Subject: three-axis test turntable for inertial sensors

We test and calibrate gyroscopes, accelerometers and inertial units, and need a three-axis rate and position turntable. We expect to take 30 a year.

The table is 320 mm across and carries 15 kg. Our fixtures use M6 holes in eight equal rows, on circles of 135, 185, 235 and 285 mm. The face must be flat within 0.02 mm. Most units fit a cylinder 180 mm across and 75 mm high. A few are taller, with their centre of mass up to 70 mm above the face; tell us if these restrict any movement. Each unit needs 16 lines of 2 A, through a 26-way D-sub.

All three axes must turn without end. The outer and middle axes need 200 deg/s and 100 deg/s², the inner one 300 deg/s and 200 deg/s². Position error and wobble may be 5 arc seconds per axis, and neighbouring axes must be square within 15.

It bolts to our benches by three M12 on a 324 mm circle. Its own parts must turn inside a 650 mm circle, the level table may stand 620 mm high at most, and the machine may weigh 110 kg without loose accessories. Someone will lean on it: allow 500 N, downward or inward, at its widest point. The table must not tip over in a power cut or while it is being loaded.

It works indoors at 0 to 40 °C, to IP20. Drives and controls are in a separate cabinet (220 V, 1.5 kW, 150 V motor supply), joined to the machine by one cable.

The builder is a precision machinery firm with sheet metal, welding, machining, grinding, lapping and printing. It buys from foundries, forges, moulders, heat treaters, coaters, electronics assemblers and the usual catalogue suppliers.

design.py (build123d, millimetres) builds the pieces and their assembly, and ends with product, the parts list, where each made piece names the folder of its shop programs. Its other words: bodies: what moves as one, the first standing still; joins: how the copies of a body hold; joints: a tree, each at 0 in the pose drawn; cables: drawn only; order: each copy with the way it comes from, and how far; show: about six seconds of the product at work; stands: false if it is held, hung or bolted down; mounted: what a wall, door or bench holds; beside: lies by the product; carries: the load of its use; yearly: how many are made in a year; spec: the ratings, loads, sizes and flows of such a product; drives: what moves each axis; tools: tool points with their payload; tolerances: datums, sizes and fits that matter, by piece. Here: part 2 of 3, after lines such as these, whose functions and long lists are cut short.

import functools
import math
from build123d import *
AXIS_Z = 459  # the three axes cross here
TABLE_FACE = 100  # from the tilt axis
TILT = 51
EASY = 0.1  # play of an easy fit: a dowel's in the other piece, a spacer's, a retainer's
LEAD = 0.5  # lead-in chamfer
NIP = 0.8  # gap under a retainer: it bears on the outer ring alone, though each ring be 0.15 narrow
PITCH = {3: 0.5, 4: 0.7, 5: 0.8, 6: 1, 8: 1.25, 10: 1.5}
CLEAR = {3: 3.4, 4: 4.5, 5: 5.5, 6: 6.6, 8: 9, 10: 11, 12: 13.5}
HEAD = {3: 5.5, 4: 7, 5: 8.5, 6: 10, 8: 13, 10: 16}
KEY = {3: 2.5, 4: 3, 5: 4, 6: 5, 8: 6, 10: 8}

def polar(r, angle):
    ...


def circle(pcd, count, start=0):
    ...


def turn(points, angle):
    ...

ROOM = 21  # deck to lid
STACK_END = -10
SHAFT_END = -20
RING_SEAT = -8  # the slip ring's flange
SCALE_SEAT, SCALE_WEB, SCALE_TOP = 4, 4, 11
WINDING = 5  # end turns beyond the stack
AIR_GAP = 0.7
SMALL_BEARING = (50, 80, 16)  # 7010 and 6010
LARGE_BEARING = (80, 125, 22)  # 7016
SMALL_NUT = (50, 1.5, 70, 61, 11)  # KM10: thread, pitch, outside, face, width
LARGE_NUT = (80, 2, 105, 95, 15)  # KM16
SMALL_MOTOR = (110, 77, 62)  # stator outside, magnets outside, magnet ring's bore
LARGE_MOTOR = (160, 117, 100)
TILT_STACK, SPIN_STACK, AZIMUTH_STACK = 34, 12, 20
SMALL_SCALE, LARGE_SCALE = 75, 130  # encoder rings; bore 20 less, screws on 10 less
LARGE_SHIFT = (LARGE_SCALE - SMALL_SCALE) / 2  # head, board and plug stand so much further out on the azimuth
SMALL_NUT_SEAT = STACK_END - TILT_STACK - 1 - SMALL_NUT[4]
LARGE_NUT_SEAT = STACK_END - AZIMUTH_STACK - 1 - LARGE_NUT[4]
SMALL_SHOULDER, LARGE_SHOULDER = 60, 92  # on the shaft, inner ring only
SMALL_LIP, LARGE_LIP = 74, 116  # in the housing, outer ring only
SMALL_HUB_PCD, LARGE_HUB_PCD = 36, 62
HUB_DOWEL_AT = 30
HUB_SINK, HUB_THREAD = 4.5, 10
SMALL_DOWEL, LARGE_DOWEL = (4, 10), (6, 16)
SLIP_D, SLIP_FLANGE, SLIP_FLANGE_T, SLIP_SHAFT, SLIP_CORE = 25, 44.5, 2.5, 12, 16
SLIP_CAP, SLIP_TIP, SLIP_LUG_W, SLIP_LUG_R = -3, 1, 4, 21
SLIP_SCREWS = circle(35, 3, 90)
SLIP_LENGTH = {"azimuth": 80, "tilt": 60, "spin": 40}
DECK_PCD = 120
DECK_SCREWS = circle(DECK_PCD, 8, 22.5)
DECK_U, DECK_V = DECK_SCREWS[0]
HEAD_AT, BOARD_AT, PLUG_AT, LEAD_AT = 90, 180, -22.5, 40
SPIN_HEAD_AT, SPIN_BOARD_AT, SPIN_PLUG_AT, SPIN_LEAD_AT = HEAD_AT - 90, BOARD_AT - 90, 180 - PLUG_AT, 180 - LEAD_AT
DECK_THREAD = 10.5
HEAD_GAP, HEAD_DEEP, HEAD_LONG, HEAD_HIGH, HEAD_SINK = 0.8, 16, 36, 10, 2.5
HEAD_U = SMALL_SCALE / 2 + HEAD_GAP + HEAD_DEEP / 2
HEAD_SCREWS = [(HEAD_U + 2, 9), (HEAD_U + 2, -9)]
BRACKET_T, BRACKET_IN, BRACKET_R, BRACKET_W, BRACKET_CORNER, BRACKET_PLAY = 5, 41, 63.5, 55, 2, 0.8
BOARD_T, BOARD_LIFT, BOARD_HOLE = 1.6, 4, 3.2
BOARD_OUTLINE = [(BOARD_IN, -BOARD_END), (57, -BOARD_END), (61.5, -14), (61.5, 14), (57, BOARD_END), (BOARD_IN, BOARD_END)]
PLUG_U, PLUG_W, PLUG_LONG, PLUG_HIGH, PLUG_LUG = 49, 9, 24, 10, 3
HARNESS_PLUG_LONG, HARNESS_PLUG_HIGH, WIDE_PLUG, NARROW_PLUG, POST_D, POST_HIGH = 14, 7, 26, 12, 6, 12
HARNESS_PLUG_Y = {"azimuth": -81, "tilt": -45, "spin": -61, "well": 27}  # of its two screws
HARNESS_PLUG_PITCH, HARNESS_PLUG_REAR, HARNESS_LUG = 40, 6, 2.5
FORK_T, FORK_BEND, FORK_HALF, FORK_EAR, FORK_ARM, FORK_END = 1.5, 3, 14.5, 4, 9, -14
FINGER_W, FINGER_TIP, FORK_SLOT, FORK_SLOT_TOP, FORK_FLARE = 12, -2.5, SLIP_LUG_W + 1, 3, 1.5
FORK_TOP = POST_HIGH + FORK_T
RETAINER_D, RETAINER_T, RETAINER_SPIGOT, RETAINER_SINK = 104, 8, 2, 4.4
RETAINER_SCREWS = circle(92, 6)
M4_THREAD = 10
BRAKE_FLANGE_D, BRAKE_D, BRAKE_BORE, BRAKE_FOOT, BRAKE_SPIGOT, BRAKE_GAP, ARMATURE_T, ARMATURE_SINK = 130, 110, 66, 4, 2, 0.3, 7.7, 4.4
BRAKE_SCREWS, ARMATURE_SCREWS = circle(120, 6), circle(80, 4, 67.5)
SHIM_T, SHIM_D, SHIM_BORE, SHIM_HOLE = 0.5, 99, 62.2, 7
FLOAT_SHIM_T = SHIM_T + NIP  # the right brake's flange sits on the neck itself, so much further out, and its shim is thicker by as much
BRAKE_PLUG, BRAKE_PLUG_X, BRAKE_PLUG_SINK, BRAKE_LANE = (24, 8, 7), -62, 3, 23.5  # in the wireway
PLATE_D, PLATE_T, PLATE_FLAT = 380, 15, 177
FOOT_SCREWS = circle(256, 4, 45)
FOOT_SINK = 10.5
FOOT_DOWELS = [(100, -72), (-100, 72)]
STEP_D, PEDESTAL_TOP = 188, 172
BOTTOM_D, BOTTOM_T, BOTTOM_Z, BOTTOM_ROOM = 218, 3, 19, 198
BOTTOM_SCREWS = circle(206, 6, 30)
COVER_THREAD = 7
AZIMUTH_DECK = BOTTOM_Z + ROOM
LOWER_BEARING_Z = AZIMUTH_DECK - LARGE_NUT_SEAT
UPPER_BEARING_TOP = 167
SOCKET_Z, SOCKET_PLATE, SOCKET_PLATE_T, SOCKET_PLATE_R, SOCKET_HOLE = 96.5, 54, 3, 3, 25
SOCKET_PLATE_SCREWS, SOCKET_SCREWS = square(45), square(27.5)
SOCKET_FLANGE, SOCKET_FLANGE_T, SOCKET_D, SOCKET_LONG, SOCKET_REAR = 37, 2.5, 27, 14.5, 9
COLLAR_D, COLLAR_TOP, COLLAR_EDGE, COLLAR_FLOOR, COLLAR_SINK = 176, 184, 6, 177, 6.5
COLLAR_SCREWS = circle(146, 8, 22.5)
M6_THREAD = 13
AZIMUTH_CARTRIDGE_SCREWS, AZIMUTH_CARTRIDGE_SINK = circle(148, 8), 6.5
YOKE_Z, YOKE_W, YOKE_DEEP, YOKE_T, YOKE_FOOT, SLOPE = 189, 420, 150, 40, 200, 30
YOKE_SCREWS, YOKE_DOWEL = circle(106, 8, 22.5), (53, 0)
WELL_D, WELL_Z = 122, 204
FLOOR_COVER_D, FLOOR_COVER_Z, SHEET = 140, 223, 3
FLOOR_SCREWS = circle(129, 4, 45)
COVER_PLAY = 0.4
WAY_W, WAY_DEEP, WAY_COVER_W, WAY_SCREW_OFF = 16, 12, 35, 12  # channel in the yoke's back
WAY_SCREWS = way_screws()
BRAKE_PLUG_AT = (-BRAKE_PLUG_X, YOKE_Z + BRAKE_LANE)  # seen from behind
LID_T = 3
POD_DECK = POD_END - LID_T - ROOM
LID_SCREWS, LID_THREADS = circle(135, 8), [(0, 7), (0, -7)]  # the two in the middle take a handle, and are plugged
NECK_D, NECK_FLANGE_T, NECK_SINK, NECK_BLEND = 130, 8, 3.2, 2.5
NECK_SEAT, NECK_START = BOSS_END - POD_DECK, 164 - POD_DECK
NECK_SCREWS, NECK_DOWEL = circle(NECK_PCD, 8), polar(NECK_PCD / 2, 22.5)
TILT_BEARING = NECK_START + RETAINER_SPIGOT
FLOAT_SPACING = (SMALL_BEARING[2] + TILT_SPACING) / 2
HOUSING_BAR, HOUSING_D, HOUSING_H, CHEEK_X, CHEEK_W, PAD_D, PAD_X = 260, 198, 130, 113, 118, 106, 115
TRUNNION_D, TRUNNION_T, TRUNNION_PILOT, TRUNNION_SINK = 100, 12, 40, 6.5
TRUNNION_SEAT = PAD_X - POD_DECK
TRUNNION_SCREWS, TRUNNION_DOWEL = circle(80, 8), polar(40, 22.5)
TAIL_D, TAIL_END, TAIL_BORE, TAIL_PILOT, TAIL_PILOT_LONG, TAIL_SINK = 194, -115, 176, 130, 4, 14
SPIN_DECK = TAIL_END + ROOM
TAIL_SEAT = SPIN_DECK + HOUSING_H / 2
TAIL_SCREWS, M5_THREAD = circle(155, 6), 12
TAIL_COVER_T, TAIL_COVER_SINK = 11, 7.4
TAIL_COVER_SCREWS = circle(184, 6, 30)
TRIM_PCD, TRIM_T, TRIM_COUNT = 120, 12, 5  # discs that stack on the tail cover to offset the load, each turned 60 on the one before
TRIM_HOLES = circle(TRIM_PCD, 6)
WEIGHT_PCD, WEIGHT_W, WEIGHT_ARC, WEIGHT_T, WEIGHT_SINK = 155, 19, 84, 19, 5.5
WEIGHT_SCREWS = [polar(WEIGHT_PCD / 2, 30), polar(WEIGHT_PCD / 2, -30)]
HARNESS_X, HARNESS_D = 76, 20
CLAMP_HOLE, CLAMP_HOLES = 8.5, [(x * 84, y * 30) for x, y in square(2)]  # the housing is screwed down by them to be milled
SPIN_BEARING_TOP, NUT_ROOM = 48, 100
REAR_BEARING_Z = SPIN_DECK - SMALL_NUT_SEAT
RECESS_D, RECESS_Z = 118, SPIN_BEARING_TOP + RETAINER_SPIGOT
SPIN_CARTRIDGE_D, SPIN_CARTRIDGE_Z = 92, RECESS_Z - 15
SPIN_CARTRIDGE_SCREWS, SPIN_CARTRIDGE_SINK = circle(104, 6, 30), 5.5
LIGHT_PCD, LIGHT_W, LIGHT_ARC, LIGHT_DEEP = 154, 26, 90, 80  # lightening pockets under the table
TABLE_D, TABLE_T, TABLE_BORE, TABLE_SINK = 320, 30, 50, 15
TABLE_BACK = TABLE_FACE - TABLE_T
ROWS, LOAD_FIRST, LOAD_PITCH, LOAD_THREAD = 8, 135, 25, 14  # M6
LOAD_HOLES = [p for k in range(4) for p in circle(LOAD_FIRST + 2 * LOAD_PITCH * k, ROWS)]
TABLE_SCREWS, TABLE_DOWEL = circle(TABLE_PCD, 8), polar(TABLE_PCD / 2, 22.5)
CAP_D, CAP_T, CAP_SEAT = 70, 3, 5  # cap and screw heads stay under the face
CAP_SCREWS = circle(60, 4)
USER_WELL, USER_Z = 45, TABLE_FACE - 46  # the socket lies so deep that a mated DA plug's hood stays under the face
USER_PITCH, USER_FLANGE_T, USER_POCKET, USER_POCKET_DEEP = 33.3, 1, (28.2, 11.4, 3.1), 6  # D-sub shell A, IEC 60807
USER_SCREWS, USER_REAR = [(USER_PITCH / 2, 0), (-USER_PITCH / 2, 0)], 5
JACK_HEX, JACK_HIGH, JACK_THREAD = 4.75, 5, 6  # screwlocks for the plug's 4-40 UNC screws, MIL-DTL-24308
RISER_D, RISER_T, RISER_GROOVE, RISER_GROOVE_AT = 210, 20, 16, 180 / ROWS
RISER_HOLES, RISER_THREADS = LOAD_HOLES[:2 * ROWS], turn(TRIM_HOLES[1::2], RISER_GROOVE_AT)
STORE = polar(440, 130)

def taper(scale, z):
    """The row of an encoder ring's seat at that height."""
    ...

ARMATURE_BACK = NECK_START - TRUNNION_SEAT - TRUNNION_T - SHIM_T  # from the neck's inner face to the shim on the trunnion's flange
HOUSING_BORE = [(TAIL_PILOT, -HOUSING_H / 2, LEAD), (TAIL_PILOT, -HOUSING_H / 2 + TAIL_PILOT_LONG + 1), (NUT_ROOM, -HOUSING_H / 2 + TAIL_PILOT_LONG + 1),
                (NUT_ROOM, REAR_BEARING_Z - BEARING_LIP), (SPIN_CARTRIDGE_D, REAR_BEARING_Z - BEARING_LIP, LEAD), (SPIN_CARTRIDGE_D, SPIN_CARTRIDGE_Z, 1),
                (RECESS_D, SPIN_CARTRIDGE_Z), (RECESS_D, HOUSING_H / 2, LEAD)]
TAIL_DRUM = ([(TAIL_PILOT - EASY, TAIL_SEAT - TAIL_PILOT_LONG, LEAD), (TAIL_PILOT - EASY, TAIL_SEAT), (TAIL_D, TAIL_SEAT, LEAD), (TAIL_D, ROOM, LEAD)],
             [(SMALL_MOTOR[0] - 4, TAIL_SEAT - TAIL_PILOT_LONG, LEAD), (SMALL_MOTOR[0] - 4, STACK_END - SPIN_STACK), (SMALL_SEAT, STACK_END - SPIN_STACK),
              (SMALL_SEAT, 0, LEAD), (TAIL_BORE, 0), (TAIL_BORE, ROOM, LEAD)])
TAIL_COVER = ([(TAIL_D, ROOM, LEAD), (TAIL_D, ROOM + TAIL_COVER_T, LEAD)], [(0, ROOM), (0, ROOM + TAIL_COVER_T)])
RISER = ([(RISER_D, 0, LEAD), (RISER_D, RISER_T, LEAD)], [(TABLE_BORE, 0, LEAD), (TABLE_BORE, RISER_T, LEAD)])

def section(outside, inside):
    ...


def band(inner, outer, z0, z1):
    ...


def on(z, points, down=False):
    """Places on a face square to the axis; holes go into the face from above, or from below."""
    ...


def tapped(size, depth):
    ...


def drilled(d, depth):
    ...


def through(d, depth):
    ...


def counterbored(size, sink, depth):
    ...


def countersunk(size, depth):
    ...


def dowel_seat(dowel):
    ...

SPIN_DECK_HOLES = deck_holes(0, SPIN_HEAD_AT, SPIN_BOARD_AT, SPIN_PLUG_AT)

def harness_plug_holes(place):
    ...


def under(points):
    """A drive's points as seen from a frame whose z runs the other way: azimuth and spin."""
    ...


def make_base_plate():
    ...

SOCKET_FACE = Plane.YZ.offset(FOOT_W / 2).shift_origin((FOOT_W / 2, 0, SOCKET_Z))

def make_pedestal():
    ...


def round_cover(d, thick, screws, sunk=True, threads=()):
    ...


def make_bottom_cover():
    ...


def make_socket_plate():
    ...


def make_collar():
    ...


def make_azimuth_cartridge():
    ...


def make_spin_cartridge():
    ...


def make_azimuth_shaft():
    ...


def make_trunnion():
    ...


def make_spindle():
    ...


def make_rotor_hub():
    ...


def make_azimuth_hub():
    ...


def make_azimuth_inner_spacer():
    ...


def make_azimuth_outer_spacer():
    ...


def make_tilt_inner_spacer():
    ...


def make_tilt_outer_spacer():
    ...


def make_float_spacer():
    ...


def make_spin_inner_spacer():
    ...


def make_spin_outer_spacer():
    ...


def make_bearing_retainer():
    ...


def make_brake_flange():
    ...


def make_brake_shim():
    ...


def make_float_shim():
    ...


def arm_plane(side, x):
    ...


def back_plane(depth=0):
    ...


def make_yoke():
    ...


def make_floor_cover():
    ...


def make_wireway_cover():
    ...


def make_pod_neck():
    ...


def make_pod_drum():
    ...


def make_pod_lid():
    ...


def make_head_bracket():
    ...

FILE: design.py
def fork_outline(place):
    """The tray, without its finger: two ears on the posts, a notch for the cables that rise to the plug, and an arm beside the ring's leads."""
    y, post = HARNESS_PLUG_Y[place], HARNESS_PLUG_PITCH / 2
    ear = [(post / 2, y + HARNESS_PLUG_REAR - 1), (post - FORK_EAR, y - FORK_EAR), (post + FORK_EAR, y - FORK_EAR), (post + FORK_EAR, y + FORK_EAR),
           (FORK_HALF, y + HARNESS_PLUG_LONG)]
    with BuildSketch() as outline:
        Polygon(*ear, (FORK_HALF, FINGER_W / 2), (FORK_ARM, FINGER_W / 2), (FORK_ARM, FORK_END), (-FORK_HALF, FORK_END), *[(-a, b) for a, b in ear[::-1]], align=None)
    return outline.sketch


def finger_outline():
    """The finger's straight part, seen along x."""
    root, half, slot = POST_HIGH - FORK_BEND, FINGER_W / 2, FORK_SLOT / 2
    prong = [(slot, FORK_SLOT_TOP), (slot, FINGER_TIP + FORK_FLARE), (slot + FORK_FLARE, FINGER_TIP), (half, FINGER_TIP), (half, root)]
    with BuildSketch() as outline:
        Polygon(*prong, *[(-a, b) for a, b in prong[::-1]], align=None)
    return outline.sketch


def slip_ring_fork(place):
    with BuildPart() as fork:
        extrude(Plane.XY.offset(POST_HIGH) * fork_outline(place), FORK_T, dir=(0, 0, 1))
        with BuildSketch(Plane.XZ):
            with Locations((FORK_HALF, POST_HIGH - FORK_BEND)):
                Circle(FORK_BEND + FORK_T)
                Circle(FORK_BEND, mode=Mode.SUBTRACT)
                Rectangle(FINGER_W, FINGER_W, align=(Align.MIN, Align.MIN), mode=Mode.INTERSECT)
        extrude(amount=FINGER_W / 2, both=True)
        extrude(Plane.YZ.offset(FORK_HALF + FORK_BEND) * finger_outline(), FORK_T, dir=(1, 0, 0))
        with on(FORK_TOP, harness_plug_holes(place)):
            through(CLEAR[3], FORK_T)
    return fork.part


def make_azimuth_fork():
    return slip_ring_fork("azimuth")


def make_tilt_fork():
    return slip_ring_fork("tilt")


def make_spin_fork():
    return slip_ring_fork("spin")


def make_junction_board():
    with BuildPart() as board:
        with BuildSketch():
            Polygon(*BOARD_OUTLINE, align=None)
        extrude(amount=BOARD_T)
        with on(BOARD_T, [(DECK_U, DECK_V), (DECK_U, -DECK_V)]):
            through(BOARD_HOLE, BOARD_T)
    return board.part


# ================================================================ tilting housing and table
def housing_outline():
    corner = (CHEEK_X, CHEEK_W / 2)
    touch = polar(HOUSING_D / 2, math.degrees(math.atan2(corner[1], corner[0]) + math.acos(HOUSING_D / 2 / math.hypot(*corner))))
    with BuildSketch() as outline:
        with BuildLine():
            for side in (1, -1):
                Polyline(*[(side * x, y) for x, y in (touch, corner, (corner[0], -corner[1]), (touch[0], -touch[1]))])
                ThreePointArc((touch[0], side * touch[1]), (0, side * HOUSING_D / 2), (-touch[0], side * touch[1]))
        make_face()
    return outline.sketch


def arc_slot(pcd, width, arc, middle=0):
    with BuildSketch() as outline:
        SlotArc(Edge.make_three_point_arc(*[polar(pcd / 2, middle + k * arc / 2) for k in (-1, 0, 1)]), width)
    return outline.sketch


def cheek_plane(side, x):
    return Plane((side * x, 0, 0), (0, side, 0), (side, 0, 0))


def make_spindle_housing():
    top = HOUSING_H / 2
    with BuildPart() as housing:
        revolve(section([(HOUSING_BAR, -top), (HOUSING_BAR, top)], HOUSING_BORE), Axis.Z)
        extrude(housing_outline(), top, both=True, mode=Mode.INTERSECT)
        for side in (1, -1):
            with BuildSketch(cheek_plane(side, CHEEK_X)):
                Circle(PAD_D / 2)
            extrude(amount=PAD_X - CHEEK_X)
            with Locations(cheek_plane(side, PAD_X)):
                through(TRUNNION_PILOT, PAD_X)  # both pilots are one bore, which is also the harness's way
                with on(0, TRUNNION_SCREWS):
                    tapped(6, M6_THREAD)
                with on(0, [TRUNNION_DOWEL]):
                    dowel_seat(LARGE_DOWEL)
            extrude(Plane.XY.offset(top) * arc_slot(LIGHT_PCD, LIGHT_W, LIGHT_ARC, side * 90), LIGHT_DEEP, dir=(0, 0, -1), mode=Mode.SUBTRACT)
        with on(-top, [(HARNESS_X, 0)], down=True):
            through(HARNESS_D, top)
        with on(top, CLAMP_HOLES):
            through(CLAMP_HOLE, HOUSING_H)
        with on(SPIN_CARTRIDGE_Z, SPIN_CARTRIDGE_SCREWS):
            tapped(5, M5_THREAD)
        with on(-top, under(TAIL_SCREWS), down=True):
            tapped(5, M5_THREAD)
    return housing.part


def make_tail_drum():
    with BuildPart() as drum:
        revolve(section(*TAIL_DRUM), Axis.Z)
        with on(0, TAIL_SCREWS):
            counterbored(5, TAIL_SINK, -TAIL_SEAT)
        with on(0, [(0, -HARNESS_X)]):
            through(HARNESS_D, -TAIL_SEAT)
        with on(0, SPIN_DECK_HOLES + harness_plug_holes("spin")):
            tapped(3, DECK_THREAD)
        with on(0, WEIGHT_SCREWS + turn(WEIGHT_SCREWS, 180)):
            tapped(5, M5_THREAD + 1)
        with on(ROOM, TAIL_COVER_SCREWS):
            tapped(4, M4_THREAD)
    return drum.part


def make_tail_cover():
    with BuildPart() as cover:
        revolve(section(*TAIL_COVER), Axis.Z)
        with on(ROOM + TAIL_COVER_T, TAIL_COVER_SCREWS):
            counterbored(4, TAIL_COVER_SINK, TAIL_COVER_T)
        with on(ROOM + TAIL_COVER_T, TRIM_HOLES):
            through(5, TAIL_COVER_T)
    return cover.part


def make_balance_weight():
    with BuildPart() as weight:
        extrude(arc_slot(WEIGHT_PCD, WEIGHT_W, WEIGHT_ARC), WEIGHT_T, dir=(0, 0, 1))
        with on(WEIGHT_T, WEIGHT_SCREWS):
            counterbored(5, WEIGHT_SINK, WEIGHT_T)
    return weight.part


def make_trim_weight():
    with BuildPart() as weight:
        with BuildSketch():
            Circle(TAIL_D / 2)
        extrude(amount=TRIM_T)
        with on(TRIM_T, TRIM_HOLES[::2]):
            countersunk(5, TRIM_T)
        with on(TRIM_T, TRIM_HOLES[1::2]):
            through(5, TRIM_T)
    return weight.part


def riser_groove():
    with BuildSketch() as outline:
        Rectangle(RISER_D, RISER_GROOVE, RISER_GROOVE_AT, align=(Align.MIN, Align.CENTER))
    return outline.sketch


def make_riser_plate():
    with BuildPart() as riser:
        revolve(section(*RISER), Axis.Z)
        extrude(riser_groove(), RISER_GROOVE, mode=Mode.SUBTRACT)
        with on(RISER_T, RISER_HOLES):
            through(CLEAR[6], RISER_T)
        with on(RISER_T, RISER_THREADS):
            tapped(5, M5_THREAD)
    return riser.part


def make_table():
    with BuildPart() as table:
        revolve(section([(TABLE_D, 0, LEAD), (TABLE_D, TABLE_T, LEAD)],
                        [(TABLE_BORE, 0, LEAD), (TABLE_BORE, TABLE_T - CAP_SEAT), (CAP_D, TABLE_T - CAP_SEAT), (CAP_D, TABLE_T)]), Axis.Z)
        with on(TABLE_T, LOAD_HOLES):
            tapped(6, LOAD_THREAD)
        with on(TABLE_T, TABLE_SCREWS):
            counterbored(8, TABLE_SINK, TABLE_T)
        with on(TABLE_T - CAP_SEAT, CAP_SCREWS):
            tapped(3, COVER_THREAD)
        with on(0, [TABLE_DOWEL], down=True):
            drilled(LARGE_DOWEL[0] + EASY, LARGE_DOWEL[1] / 2 + 1)
    return table.part


def make_centre_cap():
    return round_cover(CAP_D - COVER_PLAY, CAP_T, CAP_SCREWS, sunk=False)


# ================================================================ bought parts
# Screws, pins, bearings, locknuts and the D-sub have their standards' sizes; motors, brake, encoders, slip rings and plugs those of their class
def hex_socket(top, across, depth):
    with BuildSketch(Plane.XY.offset(top)) as key:
        RegularPolygon(across / 2, 6, major_radius=False)
    extrude(key.sketch, -depth, mode=Mode.SUBTRACT)


def make_cap_screw(size, long):  # ISO 4762
    with BuildPart() as screw:
        revolve(section([(size, -long, min(0.12 * size, 0.6)), (size, 0), (HEAD[size], 0), (HEAD[size], size, size / 10)], [(0, -long), (0, size)]), Axis.Z)
        hex_socket(size, KEY[size], 0.55 * size)
    return screw.part


def make_sunk_screw(size, long):  # ISO 10642
    with BuildPart() as screw:
        revolve(section([(size, -long, 0.1 * size), (size, -0.62 * size), (2.24 * size, 0)], [(0, -long), (0, 0)]), Axis.Z)
        hex_socket(0, {3: 2, 5: 3}[size], 0.43 * size)
    return screw.part


def make_button_screw(long):  # ISO 7380 M3
    with BuildPart() as screw:
        revolve(section([(3, -long, 0.36), (3, 0), (5.7, 0), (5.7, 0.25), (4.6, 1.2, -1.5), (2.6, 1.65)], [(0, -long), (0, 1.65)]), Axis.Z)
        hex_socket(1.65, 2, 1.1)
    return screw.part


def make_set_screw(long):  # ISO 4026 M3
    with BuildPart() as screw:
        revolve(section([(3, -long, 0.36), (3, 0)], [(0, -long), (0, 0)]), Axis.Z)
        hex_socket(0, 1.5, 1.17)
    return screw.part


def make_jack_post():
    with BuildPart() as post:
        with BuildSketch():
            RegularPolygon(JACK_HEX / 2, 6, major_radius=False, rotation=30)
        extrude(amount=JACK_HIGH)
        revolve(section([(3, -JACK_THREAD, 0.36), (3, 0)], [(0, -JACK_THREAD), (0, 0)]), Axis.Z)
        with on(JACK_HIGH, [(0, 0)]):
            through(2.85, JACK_HIGH - 1)
    return post.part


def make_dowel(d, long):  # ISO 2338
    with BuildPart() as pin:
        revolve(section([(d, 0, d / 10), (d, long, d / 10)], [(0, 0), (0, long)]), Axis.Z)
    return pin.part


def ball_row(bearing, play=0):
    bore, outside, _ = bearing
    with BuildSketch(Plane.XZ) as ball:
        with Locations(((bore + outside) / 4, bearing[2] / 2)):
            Circle(0.29 * (outside - bore) / 2 + play)
    return ball.sketch


def make_inner_ring(bearing, shoulder):
    with BuildPart() as ring:
        revolve(section([(shoulder + 1, 0), (shoulder + 1, bearing[2])], [(bearing[0], 0, 1), (bearing[0], bearing[2], 1)]), Axis.Z)
        revolve(ball_row(bearing, 0.03), Axis.Z, mode=Mode.SUBTRACT)
    return ring.part


def make_outer_ring(bearing, lip, shoulder):  # balls and cage are drawn as one ring on it
    _, outside, wide = bearing
    with BuildPart() as ring:
        revolve(section([(outside, 0, 1), (outside, wide, 1)], [(lip - 4, 0), (lip - 4, wide)]), Axis.Z)
        revolve(ball_row(bearing), Axis.Z)
        for z in (0.3, wide - 1.3):  # the two seals, which don't rub
            revolve(band(shoulder + 1.6, lip - 4, z, z + 1), Axis.Z)
    return ring.part


def make_locknut(nut):  # DIN 981
    thread, _, outside, face, wide = nut
    with BuildPart() as ring:
        revolve(section([(face, 0), (outside, (outside - face) / 3.5), (outside, wide, LEAD)], [(thread, 0), (thread, wide)]), Axis.Z)
        with PolarLocations(outside / 2, 4):
            Box(outside / 14, outside / 12, 2 * wide, mode=Mode.SUBTRACT)
    return ring.part


def make_stator(motor, stack):
    outside, bore, start = motor[0], motor[1] + 2 * AIR_GAP, STACK_END - stack
    coil_out, coil_in = motor[0] - 6, bore + 3
    with BuildPart() as stator:
        revolve(section([(coil_out, start - WINDING, -3), (coil_out, start), (outside, start), (outside, STACK_END), (coil_out, STACK_END), (coil_out, STACK_END + WINDING, -3)],
                        [(coil_in, start - WINDING, -3), (coil_in, start), (bore, start), (bore, STACK_END), (coil_in, STACK_END), (coil_in, STACK_END + WINDING, -3)]), Axis.Z)
    return stator.part


def make_rotor(motor, stack, poles):
    with BuildPart() as rotor:
        revolve(band(motor[2], motor[1], STACK_END - stack, STACK_END), Axis.Z)
        with Locations((0, 0, STACK_END - stack / 2)), PolarLocations(motor[1] / 2, poles):
            Box(6, 1.5, stack, mode=Mode.SUBTRACT)
    return rotor.part


def make_brake_magnet():
    """A permanent magnet draws the armature on; the coil, at 24 V, cancels it."""
    foot, face = RETAINER_T + BRAKE_FOOT, ARMATURE_BACK - ARMATURE_T - BRAKE_GAP
    with BuildPart() as magnet:
        revolve(section([(BRAKE_FLANGE_D, RETAINER_T), (BRAKE_FLANGE_D, foot), (BRAKE_D, foot), (BRAKE_D, face, LEAD)], [(BRAKE_BORE, RETAINER_T, LEAD), (BRAKE_BORE, face)]), Axis.Z)
        with on(foot, BRAKE_SCREWS):
            through(CLEAR[4], BRAKE_FOOT)
    return magnet.part


def make_brake_armature():
    """Friction plate, diaphragm spring and back plate are drawn as one ring"""
    with BuildPart() as armature:
        revolve(section([(BRAKE_D, 0, LEAD), (BRAKE_D, ARMATURE_T)], [(SMALL_SHOULDER + EASY, 0, 1.2), (SMALL_SHOULDER + EASY, ARMATURE_T)]), Axis.Z)
        with on(ARMATURE_T, ARMATURE_SCREWS):
            counterbored(4, ARMATURE_SINK, ARMATURE_T)
    return armature.part


def make_brake_plug():
    with BuildPart() as plug:
        Box(*BRAKE_PLUG, align=(Align.CENTER, Align.CENTER, Align.MIN))
        with on(BRAKE_PLUG[2], [(0, 0)]):
            counterbored(3, BRAKE_PLUG_SINK, BRAKE_PLUG[2])
    return plug.part


def make_encoder_ring(scale):
    web = SCALE_SEAT + SCALE_WEB
    with BuildPart() as ring:
        revolve(section([(scale, SCALE_SEAT), (scale, SCALE_TOP)], [taper(scale, SCALE_SEAT), taper(scale, web), (scale - 4, web), (scale - 4, SCALE_TOP)]), Axis.Z)
        with on(web, circle(scale - 10, 6)):
            through(CLEAR[3], SCALE_WEB)
    return ring.part


def make_read_head():
    with BuildPart() as head:
        with BuildSketch(Plane.XY.offset(BRACKET_T)):
            with Locations((HEAD_U, 0)):
                RectangleRounded(HEAD_DEEP, HEAD_LONG, 1.5)
        extrude(amount=HEAD_HIGH)
        with on(BRACKET_T + HEAD_HIGH, HEAD_SCREWS):
            counterbored(3, HEAD_SINK, HEAD_HIGH)
    return head.part


def make_slip_ring_body(long):
    top = RING_SEAT + SLIP_FLANGE_T
    with BuildPart() as body:
        revolve(section([(SLIP_D, RING_SEAT - long, 1), (SLIP_D, RING_SEAT), (SLIP_FLANGE, RING_SEAT), (SLIP_FLANGE, top)],
                        [(0, RING_SEAT - long), (0, RING_SEAT - long + 4), (SLIP_CORE + EASY, RING_SEAT - long + 4), (SLIP_CORE + EASY, RING_SEAT - 2),
                         (SLIP_SHAFT + EASY, RING_SEAT - 2), (SLIP_SHAFT + EASY, top)]), Axis.Z)
        with on(top, SLIP_SCREWS):
            through(CLEAR[3], SLIP_FLANGE_T)
    return body.part


def make_slip_ring_shaft(long):
    """With the cap that its leads leave by, and the lug that the fork takes."""
    with BuildPart() as core:
        start, end = RING_SEAT - long + 4.05, RING_SEAT - 2.05
        revolve(section([(SLIP_CORE, start), (SLIP_CORE, end), (SLIP_SHAFT, end), (SLIP_SHAFT, SLIP_CAP), (SLIP_CORE, SLIP_CAP), (SLIP_CORE, SLIP_TIP)],
                        [(0, start), (0, SLIP_TIP)]), Axis.Z)
        with BuildSketch(Plane.XY.offset(SLIP_CAP)):
            Rectangle(SLIP_LUG_R, SLIP_LUG_W, align=(Align.MIN, Align.CENTER))
        extrude(amount=SLIP_TIP - SLIP_CAP)
    return core.part


def make_motor_plug():
    with BuildPart() as plug:
        with Locations((PLUG_U, 0, 0)):
            Box(PLUG_W, PLUG_LONG, PLUG_HIGH, align=(Align.CENTER, Align.CENTER, Align.MIN))
        with Locations((PLUG_U, 0, PLUG_HIGH)):
            Box(4, 10, 1.5, align=(Align.CENTER, Align.CENTER, Align.MIN))  # latch
        with BuildSketch():
            with Locations((DECK_PCD / 2 - 3, 0)):
                SlotCenterToCenter(6, 7)
        extrude(amount=PLUG_LUG)
        with on(PLUG_LUG, [(DECK_PCD / 2, 0)]):
            through(CLEAR[3], PLUG_LUG)
    return plug.part


def make_harness_plug(wide):
    """Plug and socket, mated; the lugs are on the socket's shell."""
    with BuildPart() as plug:
        with Locations((0, HARNESS_PLUG_REAR, 0)):
            Box(wide, HARNESS_PLUG_LONG, HARNESS_PLUG_HIGH, align=(Align.CENTER, Align.MIN, Align.MIN))
        with BuildSketch():
            for side in (1, -1):
                eye, root = Vector(side * HARNESS_PLUG_PITCH / 2, 0), Vector(side * (wide / 2 - 2), HARNESS_PLUG_REAR + 4)
                SlotCenterPoint((eye + root) / 2, eye, POST_D + 1)
            with GridLocations(HARNESS_PLUG_PITCH, 0, 2, 1):
                Circle(CLEAR[3] / 2, mode=Mode.SUBTRACT)
        extrude(amount=HARNESS_LUG)
    return plug.part


def make_post(high):
    with BuildPart() as tube:
        revolve(band(BOARD_HOLE, POST_D, 0, high), Axis.Z)
    return tube.part


def make_main_socket():
    with BuildPart() as socket:
        revolve(section([(SOCKET_HOLE - 1, -SOCKET_REAR, 1), (SOCKET_HOLE - 1, 0), (SOCKET_D, 0), (SOCKET_D, SOCKET_LONG, 0.4)],
                        [(0, -SOCKET_REAR), (0, 4), (SOCKET_D - 2.5, 4), (SOCKET_D - 2.5, SOCKET_LONG)]), Axis.Z)
        with BuildSketch():
            RectangleRounded(SOCKET_FLANGE, SOCKET_FLANGE, 4)
        extrude(amount=SOCKET_FLANGE_T)
        with on(SOCKET_FLANGE_T, SOCKET_SCREWS):
            through(CLEAR[3], SOCKET_FLANGE_T)
        with BuildSketch(Plane.XY.offset(4)):
            with Locations(*[(2.6 * i + polar(2.6 * j, 60)[0], polar(2.6 * j, 60)[1]) for i in range(-4, 5) for j in range(-4, 5) if i * i + i * j + j * j < 16]):
                Circle(0.4)
        extrude(amount=5)
    return socket.part


def make_user_socket():  # D-sub shell A
    with BuildPart() as socket:
        with BuildSketch():
            RectangleRounded(39.1, 12.5, 1)
        extrude(amount=USER_FLANGE_T)
        with BuildSketch():
            RectangleRounded(27.5, 10.7, 3)
        extrude(amount=-USER_REAR)
        with BuildSketch(Plane.XY.offset(USER_FLANGE_T)) as nose:
            Trapezoid(25.5, 7.9, 80)
            fillet(nose.vertices(), 2.5)
        extrude(amount=6.2)
        with on(USER_FLANGE_T, USER_SCREWS):
            through(BOARD_HOLE, USER_FLANGE_T)
    return socket.part


# ================================================================ frames
TILTED = Location((0, 0, AXIS_Z), (TILT, 0, 0))
AZIMUTH = Plane((0, 0, AZIMUTH_DECK), (0, -1, 0), (0, 0, -1)).location
LEFT, RIGHT = (arm_plane(side, POD_DECK).location for side in (-1, 1))
LEFT_SHAFT, RIGHT_SHAFT = (TILTED * cheek_plane(side, POD_DECK).location for side in (-1, 1))
SPIN = TILTED * Plane((0, 0, SPIN_DECK), (0, -1, 0), (0, 0, -1)).location
HERE, BACK, PANEL = Location(), back_plane(SHEET).location, SOCKET_FACE.location
OVER = Rot(180, 0, 0)
POD_RETAINERS = [frame * Pos(0, 0, z) * OVER for frame, z in ((LEFT, NECK_START), (RIGHT, NECK_START + NIP))]
SPIN_RETAINER = TILTED * Pos(0, 0, RECESS_Z)
ENCODERS = [(AZIMUTH, LARGE_SHIFT), (LEFT, 0)]
HEADS = [frame * Rot(0, 0, HEAD_AT) * Pos(shift, 0, 0) for frame, shift in ENCODERS] + [SPIN * Rot(0, 0, SPIN_HEAD_AT)]
BOARDS = [frame * Rot(0, 0, BOARD_AT) * Pos(shift, 0, 0) for frame, shift in ENCODERS] + [SPIN * Rot(0, 0, SPIN_BOARD_AT)]
PLUGS = [frame * Rot(0, 0, PLUG_AT) * Pos(shift, 0, 0) for frame, shift in (*ENCODERS, (RIGHT, 0))] + [SPIN * Rot(0, 0, SPIN_PLUG_AT)]
HUBS = [(AZIMUTH, LARGE_HUB_PCD), (LEFT_SHAFT, SMALL_HUB_PCD), (RIGHT_SHAFT, SMALL_HUB_PCD), (SPIN, SMALL_HUB_PCD)]
SCALES = [(AZIMUTH, LARGE_SCALE), (LEFT_SHAFT, SMALL_SCALE), (SPIN, SMALL_SCALE)]
RINGS = {"azimuth": AZIMUTH, "tilt": RIGHT, "spin": SPIN}
HARNESS_PLUGS = {name: frame * Pos(0, HARNESS_PLUG_Y[name], FORK_TOP) for name, frame in RINGS.items()} | {"well": Pos(0, HARNESS_PLUG_Y["well"], WELL_Z)}
SHIMS = [frame * Pos(0, 0, TRUNNION_SEAT + TRUNNION_T) for frame in (LEFT_SHAFT, RIGHT_SHAFT)]
ARMATURES = [place * Pos(0, 0, thick) for place, thick in zip(SHIMS, (SHIM_T, FLOAT_SHIM_T))]
BRAKE_SOCKET = back_plane(WAY_DEEP).location * Pos(*BRAKE_PLUG_AT)
STORED = Pos(*STORE)
TRIM_WEIGHTS = [STORED * Location((0, 0, RISER_T + k * TRIM_T), (0, 0, RISER_GROOVE_AT + 60 * (k + 1))) for k in range(TRIM_COUNT)]
PAIR = [(DECK_U, DECK_V), (DECK_U, -DECK_V)]
PLAIN_LEFT, PLAIN_RIGHT = [DECK_SCREWS[k] for k in (0, 5, 6)], DECK_SCREWS[:7]  # the other deck screws also hold bracket, board or plug


def at(frame, z, points, down=False):
    return [frame * Location((x, y, z), (180 if down else 0, 0, 0)) for x, y in points]


if __name__ == "__main__":
    cap_screw, button_screw = functools.cache(make_cap_screw), functools.cache(make_button_screw)
    sunk_screw, trim_screw, blanking_screw, jack_post = make_sunk_screw(3, 8), make_sunk_screw(5, 20), make_set_screw(LID_T), make_jack_post()
    small_dowel, large_dowel = make_dowel(*SMALL_DOWEL), make_dowel(*LARGE_DOWEL)
    large_inner, large_outer = make_inner_ring(LARGE_BEARING, LARGE_SHOULDER), make_outer_ring(LARGE_BEARING, LARGE_LIP, LARGE_SHOULDER)
    small_inner, small_outer = make_inner_ring(SMALL_BEARING, SMALL_SHOULDER), make_outer_ring(SMALL_BEARING, SMALL_LIP, SMALL_SHOULDER)
    neck, drum, lid, trunnion, retainer = make_pod_neck(), make_pod_drum(), make_pod_lid(), make_trunnion(), make_bearing_retainer()
    brake_flange, brake_magnet, brake_armature = make_brake_flange(), make_brake_magnet(), make_brake_armature()
    rotor_hub, small_nut, float_spacer, weight = make_rotor_hub(), make_locknut(SMALL_NUT), make_float_spacer(), make_balance_weight()
    tilt_stator, tilt_rotor, small_scale = make_stator(SMALL_MOTOR, TILT_STACK), make_rotor(SMALL_MOTOR, TILT_STACK, 20), make_encoder_ring(SMALL_SCALE)
    bracket, read_head, board, board_spacer = make_head_bracket(), make_read_head(), make_junction_board(), make_post(BOARD_LIFT)
    trim_weight, motor_plug, wide_plug, post = make_trim_weight(), make_motor_plug(), make_harness_plug(WIDE_PLUG), make_post(POST_HIGH)
    large_seats = [Pos(0, 0, z) for z in (LOWER_BEARING_Z, UPPER_BEARING_TOP - LARGE_BEARING[2])]
    small_seats = [LEFT * Pos(0, 0, z) for z in (SMALL_NUT_SEAT - SMALL_BEARING[2], TILT_BEARING)]
    small_seats += [TILTED * Pos(0, 0, z) for z in (REAR_BEARING_Z, SPIN_BEARING_TOP - SMALL_BEARING[2])]
    float_seat = RIGHT * Pos(0, 0, TILT_BEARING + FLOAT_SPACING)

    assembly = Compound(children=[
        HERE * make_base_plate(),  # Base plate-1
        HERE * make_pedestal(),  # Pedestal-1
        HERE * make_azimuth_cartridge(),  # Azimuth cartridge-1
        HERE * make_collar(),  # Collar-1
        AZIMUTH * Pos(0, 0, ROOM) * make_bottom_cover(),  # Bottom cover-1
        PANEL * make_socket_plate(),  # Socket plate-1
        PANEL * Pos(0, 0, SOCKET_PLATE_T) * make_main_socket(),  # Main socket-1
        AZIMUTH * make_azimuth_shaft(),  # Azimuth shaft-1

        *[seat * large_inner for seat in large_seats],  # Azimuth bearing inner ring
        *[seat * large_outer for seat in large_seats],  # Azimuth bearing outer ring
        Pos(0, 0, LOWER_BEARING_Z + LARGE_BEARING[2]) * make_azimuth_inner_spacer(),  # Azimuth inner spacer-1
        Pos(0, 0, LOWER_BEARING_Z + LARGE_BEARING[2]) * make_azimuth_outer_spacer(),  # Azimuth outer spacer-1
        AZIMUTH * Pos(0, 0, LARGE_NUT_SEAT) * make_locknut(LARGE_NUT),  # Azimuth locknut-1
        AZIMUTH * make_stator(LARGE_MOTOR, AZIMUTH_STACK),  # Azimuth stator-1
        AZIMUTH * make_rotor(LARGE_MOTOR, AZIMUTH_STACK, 28),  # Azimuth rotor-1
        AZIMUTH * make_azimuth_hub(),  # Azimuth hub-1
        AZIMUTH * make_encoder_ring(LARGE_SCALE),  # Azimuth encoder ring-1
        AZIMUTH * make_slip_ring_body(SLIP_LENGTH["azimuth"]),  # Azimuth slip ring body-1
        AZIMUTH * make_slip_ring_shaft(SLIP_LENGTH["azimuth"]),  # Azimuth slip ring shaft-1
        HERE * make_yoke(),  # Yoke-1
        Pos(0, 0, FLOOR_COVER_Z) * make_floor_cover(),  # Floor cover-1
        BACK * make_wireway_cover(),  # Wireway cover-1
        *[frame * neck for frame in (LEFT, RIGHT)],  # Pod neck
        *[frame * drum for frame in (LEFT, RIGHT)],  # Pod drum
        *[frame * Pos(0, 0, ROOM) * lid for frame in (LEFT, RIGHT)],  # Pod lid
        *[frame * trunnion for frame in (LEFT_SHAFT, RIGHT_SHAFT)],  # Trunnion
        SPIN_RETAINER * retainer,  # Bearing retainer-1
        *[place * brake_flange for place in POD_RETAINERS],  # Brake flange
        *[place * brake_magnet for place in POD_RETAINERS],  # Brake magnet
        SHIMS[0] * make_brake_shim(),  # Brake shim-1
        SHIMS[1] * make_float_shim(),  # Float shim-1
        *[place * brake_armature for place in ARMATURES],  # Brake armature
        BRAKE_SOCKET * make_brake_plug(),  # Brake plug-1
        *[seat * small_inner for seat in small_seats],  # Bearing inner ring
        *[seat * small_outer for seat in small_seats],  # Bearing outer ring
        float_seat * small_inner,  # Floating bearing inner ring-1
        float_seat * small_outer,  # Floating bearing outer ring-1
        LEFT * Pos(0, 0, TILT_BEARING + SMALL_BEARING[2]) * make_tilt_inner_spacer(),  # Tilt inner spacer-1
        LEFT * Pos(0, 0, TILT_BEARING + SMALL_BEARING[2]) * make_tilt_outer_spacer(),  # Tilt outer spacer-1
        *[RIGHT * Pos(0, 0, z) * float_spacer for z in (SMALL_NUT_SEAT - FLOAT_SPACING, TILT_BEARING)],  # Float spacer
        *[frame * Pos(0, 0, SMALL_NUT_SEAT) * small_nut for frame, _ in HUBS[1:]],  # Locknut
        *[frame * tilt_stator for frame in (LEFT, RIGHT)],  # Tilt stator
        *[frame * tilt_rotor for frame in (LEFT_SHAFT, RIGHT_SHAFT)],  # Tilt rotor
        *[frame * rotor_hub for frame, _ in HUBS[1:]],  # Rotor hub
        *[frame * small_scale for frame, _ in SCALES[1:]],  # Encoder ring
        RIGHT_SHAFT * make_slip_ring_body(SLIP_LENGTH["tilt"]),  # Tilt slip ring body-1
        RIGHT * make_slip_ring_shaft(SLIP_LENGTH["tilt"]),  # Tilt slip ring shaft-1
        TILTED * make_spindle_housing(),  # Spindle housing-1
        TILTED * make_spin_cartridge(),  # Spin cartridge-1
        SPIN * make_tail_drum(),  # Tail drum-1
        SPIN * make_tail_cover(),  # Tail cover-1
        *[SPIN * Rot(0, 0, angle) * weight for angle in (0, 180)],  # Balance weight
        SPIN * make_spindle(),  # Spindle-1
        TILTED * Pos(0, 0, REAR_BEARING_Z + SMALL_BEARING[2]) * make_spin_inner_spacer(),  # Spin inner spacer-1
        TILTED * Pos(0, 0, REAR_BEARING_Z + SMALL_BEARING[2]) * make_spin_outer_spacer(),  # Spin outer spacer-1
        SPIN * make_stator(SMALL_MOTOR, SPIN_STACK),  # Spin stator-1
        SPIN * make_rotor(SMALL_MOTOR, SPIN_STACK, 20),  # Spin rotor-1
        SPIN * make_slip_ring_body(SLIP_LENGTH["spin"]),  # Spin slip ring body-1
        SPIN * make_slip_ring_shaft(SLIP_LENGTH["spin"]),  # Spin slip ring shaft-1
        TILTED * Pos(0, 0, TABLE_BACK) * make_table(),  # Table-1
        TILTED * Pos(0, 0, TABLE_FACE - CAP_SEAT) * make_centre_cap(),  # Centre cap-1
        TILTED * Pos(0, 0, USER_Z) * make_user_socket(),  # User socket-1
        STORED * make_riser_plate(),  # Riser plate-1
        *[place * trim_weight for place in TRIM_WEIGHTS],  # Trim weight
        *[place * bracket for place in HEADS],  # Head bracket
        *[place * read_head for place in HEADS],  # Encoder read head
        *[place * Pos(0, 0, BOARD_LIFT) * board for place in BOARDS],  # Junction board
        *[p * board_spacer for place in BOARDS for p in at(place, 0, PAIR)],  # Board spacer
        *[place * motor_plug for place in PLUGS],  # Motor plug
        *[HARNESS_PLUGS[name] * wide_plug for name in ("azimuth", "tilt", "well")],  # Harness plug
        HARNESS_PLUGS["spin"] * make_harness_plug(NARROW_PLUG),  # Tail plug-1
        *[p * post for name, frame in RINGS.items() for p in at(frame, 0, harness_plug_holes(name))],  # Plug post
        AZIMUTH * make_azimuth_fork(),  # Azimuth fork-1
        RIGHT * make_tilt_fork(),  # Tilt fork-1
        SPIN * make_spin_fork(),  # Spin fork-1
        *[p * large_dowel for p in at(HERE, PLATE_T - LARGE_DOWEL[1] / 2, FOOT_DOWELS)],  # Foot dowel
        Pos(*YOKE_DOWEL, YOKE_Z - LARGE_DOWEL[1] / 2) * large_dowel,  # Yoke dowel-1
        *[frame * Pos(*TRUNNION_DOWEL, TRUNNION_SEAT - LARGE_DOWEL[1] / 2) * large_dowel for frame in (LEFT_SHAFT, RIGHT_SHAFT)],  # Trunnion dowel
        TILTED * Pos(*TABLE_DOWEL, TABLE_BACK - LARGE_DOWEL[1] / 2) * large_dowel,  # Table dowel-1
        *[frame * Pos(*polar(pcd / 2, HUB_DOWEL_AT), SHAFT_END - SMALL_DOWEL[1] / 2) * small_dowel for frame, pcd in HUBS],  # Hub dowel
        *[frame * Pos(*NECK_DOWEL, NECK_SEAT - SMALL_DOWEL[1] / 2) * small_dowel for frame in (LEFT, RIGHT)],  # Neck dowel
        *[p * cap_screw(10, 30) for p in at(HERE, FOOT_SINK, FOOT_SCREWS, down=True)],  # Foot screw
        *[p * sunk_screw for p in at(HERE, BOTTOM_Z - BOTTOM_T, BOTTOM_SCREWS, down=True)],  # Bottom cover screw
        *[p * button_screw(8) for p in at(PANEL, SOCKET_PLATE_T, SOCKET_PLATE_SCREWS)],  # Socket plate screw
        *[p * button_screw(6) for p in at(PANEL, SOCKET_PLATE_T + SOCKET_FLANGE_T, SOCKET_SCREWS)],  # Socket screw
        *[p * cap_screw(6, 20) for p in at(HERE, PEDESTAL_TOP - AZIMUTH_CARTRIDGE_SINK, AZIMUTH_CARTRIDGE_SCREWS)],  # Azimuth cartridge screw
        *[p * cap_screw(5, 20) for p in at(TILTED, RECESS_Z - SPIN_CARTRIDGE_SINK, SPIN_CARTRIDGE_SCREWS)],  # Spin cartridge screw
        *[p * cap_screw(6, 16) for p in at(HERE, COLLAR_TOP - COLLAR_SINK, COLLAR_SCREWS)],  # Collar screw
        *[p * cap_screw(8, 25) for p in at(HERE, WELL_Z, YOKE_SCREWS)],  # Yoke screw
        *[p * sunk_screw for p in at(HERE, FLOOR_COVER_Z + SHEET, FLOOR_SCREWS)],  # Floor cover screw
        *[p * sunk_screw for p in at(BACK, SHEET, WAY_SCREWS)],  # Wireway screw
        *[p * cap_screw(6, 16) for frame in (LEFT_SHAFT, RIGHT_SHAFT) for p in at(frame, TRUNNION_SEAT + TRUNNION_T - TRUNNION_SINK, TRUNNION_SCREWS)],  # Trunnion screw
        *[p * cap_screw(3, 12) for frame in (LEFT, RIGHT) for p in at(frame, NECK_SEAT + NECK_FLANGE_T - NECK_SINK, NECK_SCREWS)],  # Neck screw
        *[p * cap_screw(4, 12) for place in (*POD_RETAINERS, SPIN_RETAINER) for p in at(place, RETAINER_T - RETAINER_SINK, RETAINER_SCREWS)],  # Retainer screw
        *[p * cap_screw(4, 10) for place in POD_RETAINERS for p in at(place, RETAINER_T + BRAKE_FOOT, BRAKE_SCREWS)],  # Brake screw
        *[p * cap_screw(4, 12) for place in ARMATURES for p in at(place, ARMATURE_T - ARMATURE_SINK, ARMATURE_SCREWS)],  # Armature screw
        BRAKE_SOCKET * Pos(0, 0, BRAKE_PLUG[2] - BRAKE_PLUG_SINK) * cap_screw(3, 10),  # Brake plug screw-1
        *[p * cap_screw(4, 16) for frame, pcd in HUBS for p in at(frame, RING_SEAT - HUB_SINK, circle(pcd, 6))],  # Hub screw
        *[p * cap_screw(3, 12) for p in at(LEFT, 0, PLAIN_LEFT) + at(RIGHT, 0, PLAIN_RIGHT)],  # Drum screw
        *[p * button_screw(8) for frame in (LEFT, RIGHT) for p in at(frame, ROOM + LID_T, LID_SCREWS)],  # Lid screw
        *[p * cap_screw(3, 10) for frame, scale in SCALES for p in at(frame, SCALE_SEAT + SCALE_WEB, circle(scale - 10, 6))],  # Encoder ring screw
        *[p * cap_screw(3, 12) for place in HEADS for p in at(place, BRACKET_T + HEAD_HIGH - HEAD_SINK, HEAD_SCREWS)],  # Read head screw
        *[p * cap_screw(3, 12) for place in HEADS[::2] for p in at(place, BRACKET_T, PAIR)],  # Bracket screw
        *[p * cap_screw(3, 16) for p in at(HEADS[1], BRACKET_T, PAIR)],  # Pod bracket screw
        *[p * cap_screw(3, 12) for place in BOARDS[::2] for p in at(place, BOARD_LIFT + BOARD_T, PAIR)],  # Board screw
        *[p * cap_screw(3, 16) for p in at(BOARDS[1], BOARD_LIFT + BOARD_T, PAIR)],  # Pod board screw
        *[place * Pos(DECK_PCD / 2, 0, PLUG_LUG) * cap_screw(3, 12) for place in PLUGS],  # Plug screw
        *[p * button_screw(10) for frame in (AZIMUTH, RIGHT_SHAFT, SPIN) for p in at(frame, RING_SEAT + SLIP_FLANGE_T, SLIP_SCREWS)],  # Slip ring screw
        *[p * blanking_screw for frame in (LEFT, RIGHT) for p in at(frame, ROOM + LID_T, LID_THREADS)],  # Blanking screw
        *[p * cap_screw(3, 20) for name, frame in RINGS.items() for p in at(frame, FORK_TOP + HARNESS_LUG, harness_plug_holes(name))],  # Post screw
        *[p * cap_screw(3, 10) for p in at(HERE, WELL_Z + HARNESS_LUG, harness_plug_holes("well"))],  # Well plug screw
        *[p * cap_screw(5, 25) for p in at(SPIN, -TAIL_SINK, TAIL_SCREWS)],  # Tail drum screw
        *[p * cap_screw(5, 25) for p in at(SPIN, WEIGHT_T - WEIGHT_SINK, WEIGHT_SCREWS + turn(WEIGHT_SCREWS, 180))],  # Weight screw
        *[p * cap_screw(4, 12) for p in at(SPIN, ROOM + TAIL_COVER_T - TAIL_COVER_SINK, TAIL_COVER_SCREWS)],  # Tail cover screw
        *[p * cap_screw(8, 25) for p in at(TILTED, TABLE_FACE - TABLE_SINK, TABLE_SCREWS)],  # Table screw
        *[p * jack_post for p in at(TILTED, USER_Z + USER_FLANGE_T, USER_SCREWS)],  # Jack post
        *[p * button_screw(8) for p in at(TILTED, TABLE_FACE - CAP_SEAT + CAP_T, CAP_SCREWS)],  # Cap screw
        *[p * trim_screw for place in TRIM_WEIGHTS for p in at(place, TRIM_T, TRIM_HOLES[::2])],  # Trim screw
    ])


# ================================================================ product
GREY, WHITE = "#b9bdcb paint", "white paint"
AL, AL_SHEET, C45, ALLOY = "aluminium 6061-T6", "aluminium 5052-H32", "steel C45", "alloy steel 42CrMo4"


def copies(name, first, last=None):
    return [f"{name}-{k}" for k in range(first, (last or first) + 1)]


def share(name, count, *which):
    """The copies of one or more equal sets; sets count from 0."""
    return [copy for k in which for copy in copies(name, k * count + 1, (k + 1) * count)]


def made(material, finish, **more):
    return {"material": material, "finish": finish, **more}


def nut_thread(nut, male, z):
    return [{"male": male, "d": nut[0], "pitch": nut[1], "from": [0, 0, z], "to": [0, 0, z + nut[4]]}]


def unit(name, first, second, **more):
    """The two parts of a bought unit that move against each other: (piece, grams, finish) each."""
    return {piece: {"bought": name, "grams": grams, "finish": finish, **more} for piece, grams, finish in (first, second)}


MADE = {
    "Base plate": made("mild steel S235", GREY), "Pedestal": made(AL, GREY), "Collar": made(C45, GREY),
    "Bottom cover": made(AL_SHEET, "aluminium"), "Socket plate": made(AL_SHEET, "#8b8e90 paint"),
    "Azimuth shaft": made(ALLOY, "blackened steel"), "Azimuth hub": made(C45, "blackened steel"),
    "Azimuth inner spacer": made(C45, "steel"), "Azimuth outer spacer": made(C45, "steel"),
    "Yoke": made("aluminium A356", WHITE), "Floor cover": made(AL_SHEET, WHITE), "Wireway cover": made(AL_SHEET, WHITE),
    "Pod neck": made(C45, WHITE), "Pod drum": made(AL, WHITE), "Pod lid": made(AL_SHEET, WHITE),
    "Trunnion": made(ALLOY, "blackened steel"), "Bearing retainer": made(C45, "blackened steel"), "Rotor hub": made(C45, "blackened steel"),
    "Tilt inner spacer": made(C45, "steel"), "Tilt outer spacer": made(C45, "steel"), "Float spacer": made(C45, "steel"),
    "Spindle housing": made(AL, WHITE), "Tail drum": made(C45, WHITE), "Tail cover": made(C45, GREY), "Balance weight": made("mild steel S235", "zinc steel"),
    "Spindle": made(ALLOY, "blackened steel"), "Spin inner spacer": made(C45, "steel"), "Spin outer spacer": made(C45, "steel"),
    "Table": made("aluminium 7075-T6", "aluminium"), "Centre cap": made(AL_SHEET, "#d6d8e2 paint"),
    "Azimuth cartridge": made(C45, "blackened steel"), "Spin cartridge": made(C45, "blackened steel"), "Brake flange": made(C45, "blackened steel"),
    "Trim weight": made("mild steel S235", "zinc steel"), "Riser plate": made(AL, "aluminium"),
    "Head bracket": made(AL, "aluminium"), "Junction board": made("FR4", "green plastic"), "Brake shim": made("stainless steel 304", "stainless steel"),
    "Float shim": made("stainless steel 304", "stainless steel"),
    **{f"{axis} fork": made("stainless steel 304", "stainless steel") for axis in ("Azimuth", "Tilt", "Spin")},
}
STANDARD = {
    "ISO4762 M10x30": ["Foot screw"], "ISO4762 M8x25": ["Yoke screw", "Table screw"], "ISO4762 M6x20": ["Azimuth cartridge screw"],
    "ISO4762 M6x16": ["Collar screw", "Trunnion screw"], "ISO4762 M5x25": ["Tail drum screw", "Weight screw"], "ISO4762 M5x20": ["Spin cartridge screw"],
    "ISO4762 M4x16": ["Hub screw"], "ISO4762 M4x12": ["Tail cover screw", "Armature screw"], "ISO4762 M4x12 thread lock": ["Retainer screw"], "ISO4762 M4x10": ["Brake screw"],
    "ISO4762 M3x16": ["Pod bracket screw", "Pod board screw"], "ISO4762 M3x12": ["Neck screw", "Drum screw", "Read head screw", "Bracket screw", "Board screw", "Plug screw"],
    "ISO4762 M3x20": ["Post screw"], "ISO4762 M3x10": ["Encoder ring screw", "Well plug screw", "Brake plug screw"], "ISO4026 M3x3": ["Blanking screw"],
    "ISO7380 M3x10": ["Slip ring screw"], "ISO7380 M3x8": ["Socket plate screw", "Lid screw", "Cap screw"], "ISO7380 M3x6": ["Socket screw"],
    "ISO10642 M3x8": ["Bottom cover screw", "Floor cover screw", "Wireway screw"], "ISO10642 M5x20": ["Trim screw"],
    "ISO2338 6x16": ["Foot dowel", "Yoke dowel", "Trunnion dowel", "Table dowel"], "ISO2338 4x10": ["Hub dowel", "Neck dowel"],
}
BLACK_SCREWS = ("Table screw", "Trunnion screw")
BOUGHT = {
    **unit("angular contact ball bearing 7016-2RZ P4, 80 x 125 x 22, contact angle 25 deg, of a matched DB pair, light preload of 450 N, greased for life",
           ("Azimuth bearing outer ring", 540, "steel"), ("Azimuth bearing inner ring", 310, "steel")),
    **unit("angular contact ball bearing 7010-2RZ P4, 50 x 80 x 16, contact angle 25 deg, of a matched DB pair, medium preload of 360 N, greased for life",
           ("Bearing outer ring", 160, "steel"), ("Bearing inner ring", 95, "steel")),
    **unit("deep groove ball bearing 6010-2RZ P5, 50 x 80 x 16, greased for life", ("Floating bearing outer ring", 165, "steel"), ("Floating bearing inner ring", 95, "steel")),
    **unit("frameless torque motor 160 x 20, 150 V, 9 N m rated, 25 N m peak, 4 A peak, PTC in each phase", ("Azimuth stator", 1500, "copper"), ("Azimuth rotor", 430, "nickel")),
    **unit("frameless torque motor 110 x 34, 150 V, 7 N m rated, 21 N m peak, 5 A peak, PTC in each phase", ("Tilt stator", 1250, "copper"), ("Tilt rotor", 410, "nickel")),
    **unit("frameless torque motor 110 x 12, 150 V, 2.5 N m rated, 7.5 N m peak, 3 A peak, PTC in each phase", ("Spin stator", 560, "copper"), ("Spin rotor", 145, "nickel")),
    **unit("permanent-magnet power-off brake 110, 32 N m, 24 V 0.9 A, air gap 0.2 to 0.5, no backlash", ("Brake magnet", 1050, "zinc steel"), ("Brake armature", 380, "steel")),
    **unit("capsule slip ring 25 x 80, 250 V, 42 ways, 14 of them 5 A, the others 2 A", ("Azimuth slip ring body", 95, "black plastic"), ("Azimuth slip ring shaft", 35, "brass")),
    **unit("capsule slip ring 25 x 60, 250 V, 30 ways, 6 of them 5 A, the others 2 A", ("Tilt slip ring body", 70, "black plastic"), ("Tilt slip ring shaft", 25, "brass")),
    **unit("capsule slip ring 25 x 40, 18 ways of 2 A", ("Spin slip ring body", 45, "black plastic"), ("Spin slip ring shaft", 18, "brass")),
    "Azimuth locknut": {"bought": "locknut KM16 M80x2, thread lock", "grams": 400, "finish": "steel", "threads": nut_thread(LARGE_NUT, False, 0)},
    "Locknut": {"bought": "locknut KM10 M50x1.5, thread lock", "grams": 140, "finish": "steel", "threads": nut_thread(SMALL_NUT, False, 0)},
    "Azimuth encoder ring": {"bought": "absolute optical encoder ring 130 mm, 26 bit, taper mount", "grams": 150, "finish": "stainless steel"},
    "Encoder ring": {"bought": "absolute optical encoder ring 75 mm, 26 bit, taper mount", "grams": 80, "finish": "stainless steel"},
    "Encoder read head": {"bought": "absolute optical encoder read head, BiSS-C, 5 V 0.25 A", "grams": 18, "finish": "dark grey paint"},
    "Motor plug": {"bought": "keyed 6-pole motor plug and socket, 250 V 5 A, in a screw-down holder", "grams": 6, "finish": "black plastic"},
    "Brake plug": {"bought": "keyed 2-pole plug and screw-down socket, 3 A", "grams": 2, "finish": "black plastic"},
    "Board spacer": {"bought": "spacer 6 x 3.2 x 4", "material": "brass", "grams": 0.7, "finish": "nickel"},
    "Harness plug": {"bought": "keyed metal-shell plug and socket 26 x 7, 51 contacts of 250 V 3 A, with screw lugs", "grams": 9, "finish": "nickel"},
    "Tail plug": {"bought": "keyed metal-shell plug and socket 12 x 7, 21 contacts of 3 A, with screw lugs", "grams": 6, "finish": "nickel"},
    "Plug post": {"bought": "spacer 6 x 3.2 x 12", "material": "brass", "grams": 2, "finish": "nickel"},
    "Main socket": {"bought": "keyed circular socket, 55 crimp contacts of 250 V 5 A, square flange 37", "grams": 45, "finish": "#6f7270 paint", "inside": "black plastic"},
    "User socket": {"bought": "D-sub socket DA-26, 26 crimp contacts of 3 A", "grams": 8, "finish": "nickel"},
    "Jack post": {"bought": "D-sub jack post, M3 x 6 male, 4-40 UNC female", "material": "brass", "grams": 0.9, "finish": "nickel",
                  "threads": [{"male": True, "d": 3, "pitch": PITCH[3], "from": [0, 0, 0], "to": [0, 0, -JACK_THREAD]}]},
}
for name, nut, seat in (("Azimuth shaft", LARGE_NUT, LARGE_NUT_SEAT), ("Trunnion", SMALL_NUT, SMALL_NUT_SEAT), ("Spindle", SMALL_NUT, SMALL_NUT_SEAT)):
    MADE[name]["threads"] = nut_thread(nut, True, seat)

# Sets count in the order azimuth, left pod, right pod, spin; encoders azimuth, left pod, spin; slip rings azimuth, right pod, spin.
YOKE_BODY = [
    "Yoke-1", "Floor cover-1", "Wireway cover-1", "Azimuth shaft-1", "Azimuth inner spacer-1", "Azimuth locknut-1", "Azimuth rotor-1", "Azimuth hub-1",
    "Azimuth encoder ring-1", "Azimuth slip ring body-1", "Yoke dowel-1", "Hub dowel-1", "Tilt outer spacer-1", "Floating bearing outer ring-1",
    "Tilt slip ring shaft-1", "Head bracket-2", "Encoder read head-2", "Junction board-2", "Tilt fork-1",
    *copies("Brake flange", 1, 2), *copies("Brake magnet", 1, 2), "Brake plug-1", "Brake plug screw-1", *copies("Brake screw", 1, 12),
    *[copy for name in ("Azimuth bearing inner ring", "Pod neck", "Pod drum", "Pod lid", "Neck dowel", "Bearing outer ring", "Tilt stator",
                        "Pod bracket screw", "Pod board screw") for copy in copies(name, 1, 2)],
    *copies("Motor plug", 2, 3), *copies("Plug screw", 2, 3), *share("Board spacer", 2, 1), *share("Read head screw", 2, 1),
    *copies("Yoke screw", 1, 8), *copies("Floor cover screw", 1, 4), *copies("Wireway screw", 1, len(WAY_SCREWS)), *copies("Neck screw", 1, 16),
    *copies("Drum screw", 1, 10), *copies("Lid screw", 1, 16), *share("Retainer screw", 6, 0, 1), *share("Hub screw", 6, 0),
    *share("Encoder ring screw", 6, 0), *share("Slip ring screw", 3, 0), *copies("Harness plug", 2, 3), *share("Plug post", 2, 1), *share("Post screw", 2, 1),
    *copies("Well plug screw", 1, 2), *copies("Blanking screw", 1, 4)]
HOUSING_BODY = [
    "Spindle housing-1", "Tail drum-1", "Tail cover-1", "Floating bearing inner ring-1", "Tilt inner spacer-1", "Encoder ring-1", "Tilt slip ring body-1",
    "Brake shim-1", "Float shim-1", *copies("Brake armature", 1, 2), *copies("Armature screw", 1, 8), "Spin cartridge-1", *copies("Spin cartridge screw", 1, 6),
    "Bearing retainer-1", "Spin outer spacer-1", "Spin stator-1", "Spin slip ring shaft-1", "Head bracket-3", "Encoder read head-3", "Junction board-3",
    "Motor plug-4", "Plug screw-4", "Spin fork-1", "Tail plug-1", *share("Plug post", 2, 2), *share("Post screw", 2, 2),
    *[copy for name in ("Trunnion", "Trunnion dowel", "Bearing inner ring", "Float spacer", "Locknut", "Tilt rotor", "Rotor hub", "Balance weight") for copy in copies(name, 1, 2)],
    *copies("Bearing outer ring", 3, 4), *copies("Hub dowel", 2, 3), *copies("Trunnion screw", 1, 16), *share("Hub screw", 6, 1, 2),
    *share("Encoder ring screw", 6, 1), *share("Slip ring screw", 3, 1), *share("Retainer screw", 6, 2), *share("Board spacer", 2, 2),
    *share("Read head screw", 2, 2), *share("Bracket screw", 2, 1), *share("Board screw", 2, 1),
    *copies("Tail drum screw", 1, 6), *copies("Weight screw", 1, 4), *copies("Tail cover screw", 1, 6)]
TABLE_BODY = [
    "Table-1", "Centre cap-1", "Spindle-1", "Spin inner spacer-1", "Locknut-3", "Spin rotor-1", "Rotor hub-3", "Encoder ring-2", "Spin slip ring body-1",
    "User socket-1", "Table dowel-1", "Hub dowel-4", *copies("Bearing inner ring", 3, 4), *share("Hub screw", 6, 3), *share("Encoder ring screw", 6, 2),
    *share("Slip ring screw", 3, 2), *copies("Table screw", 1, 8), *copies("Jack post", 1, 2), *copies("Cap screw", 1, 4)]
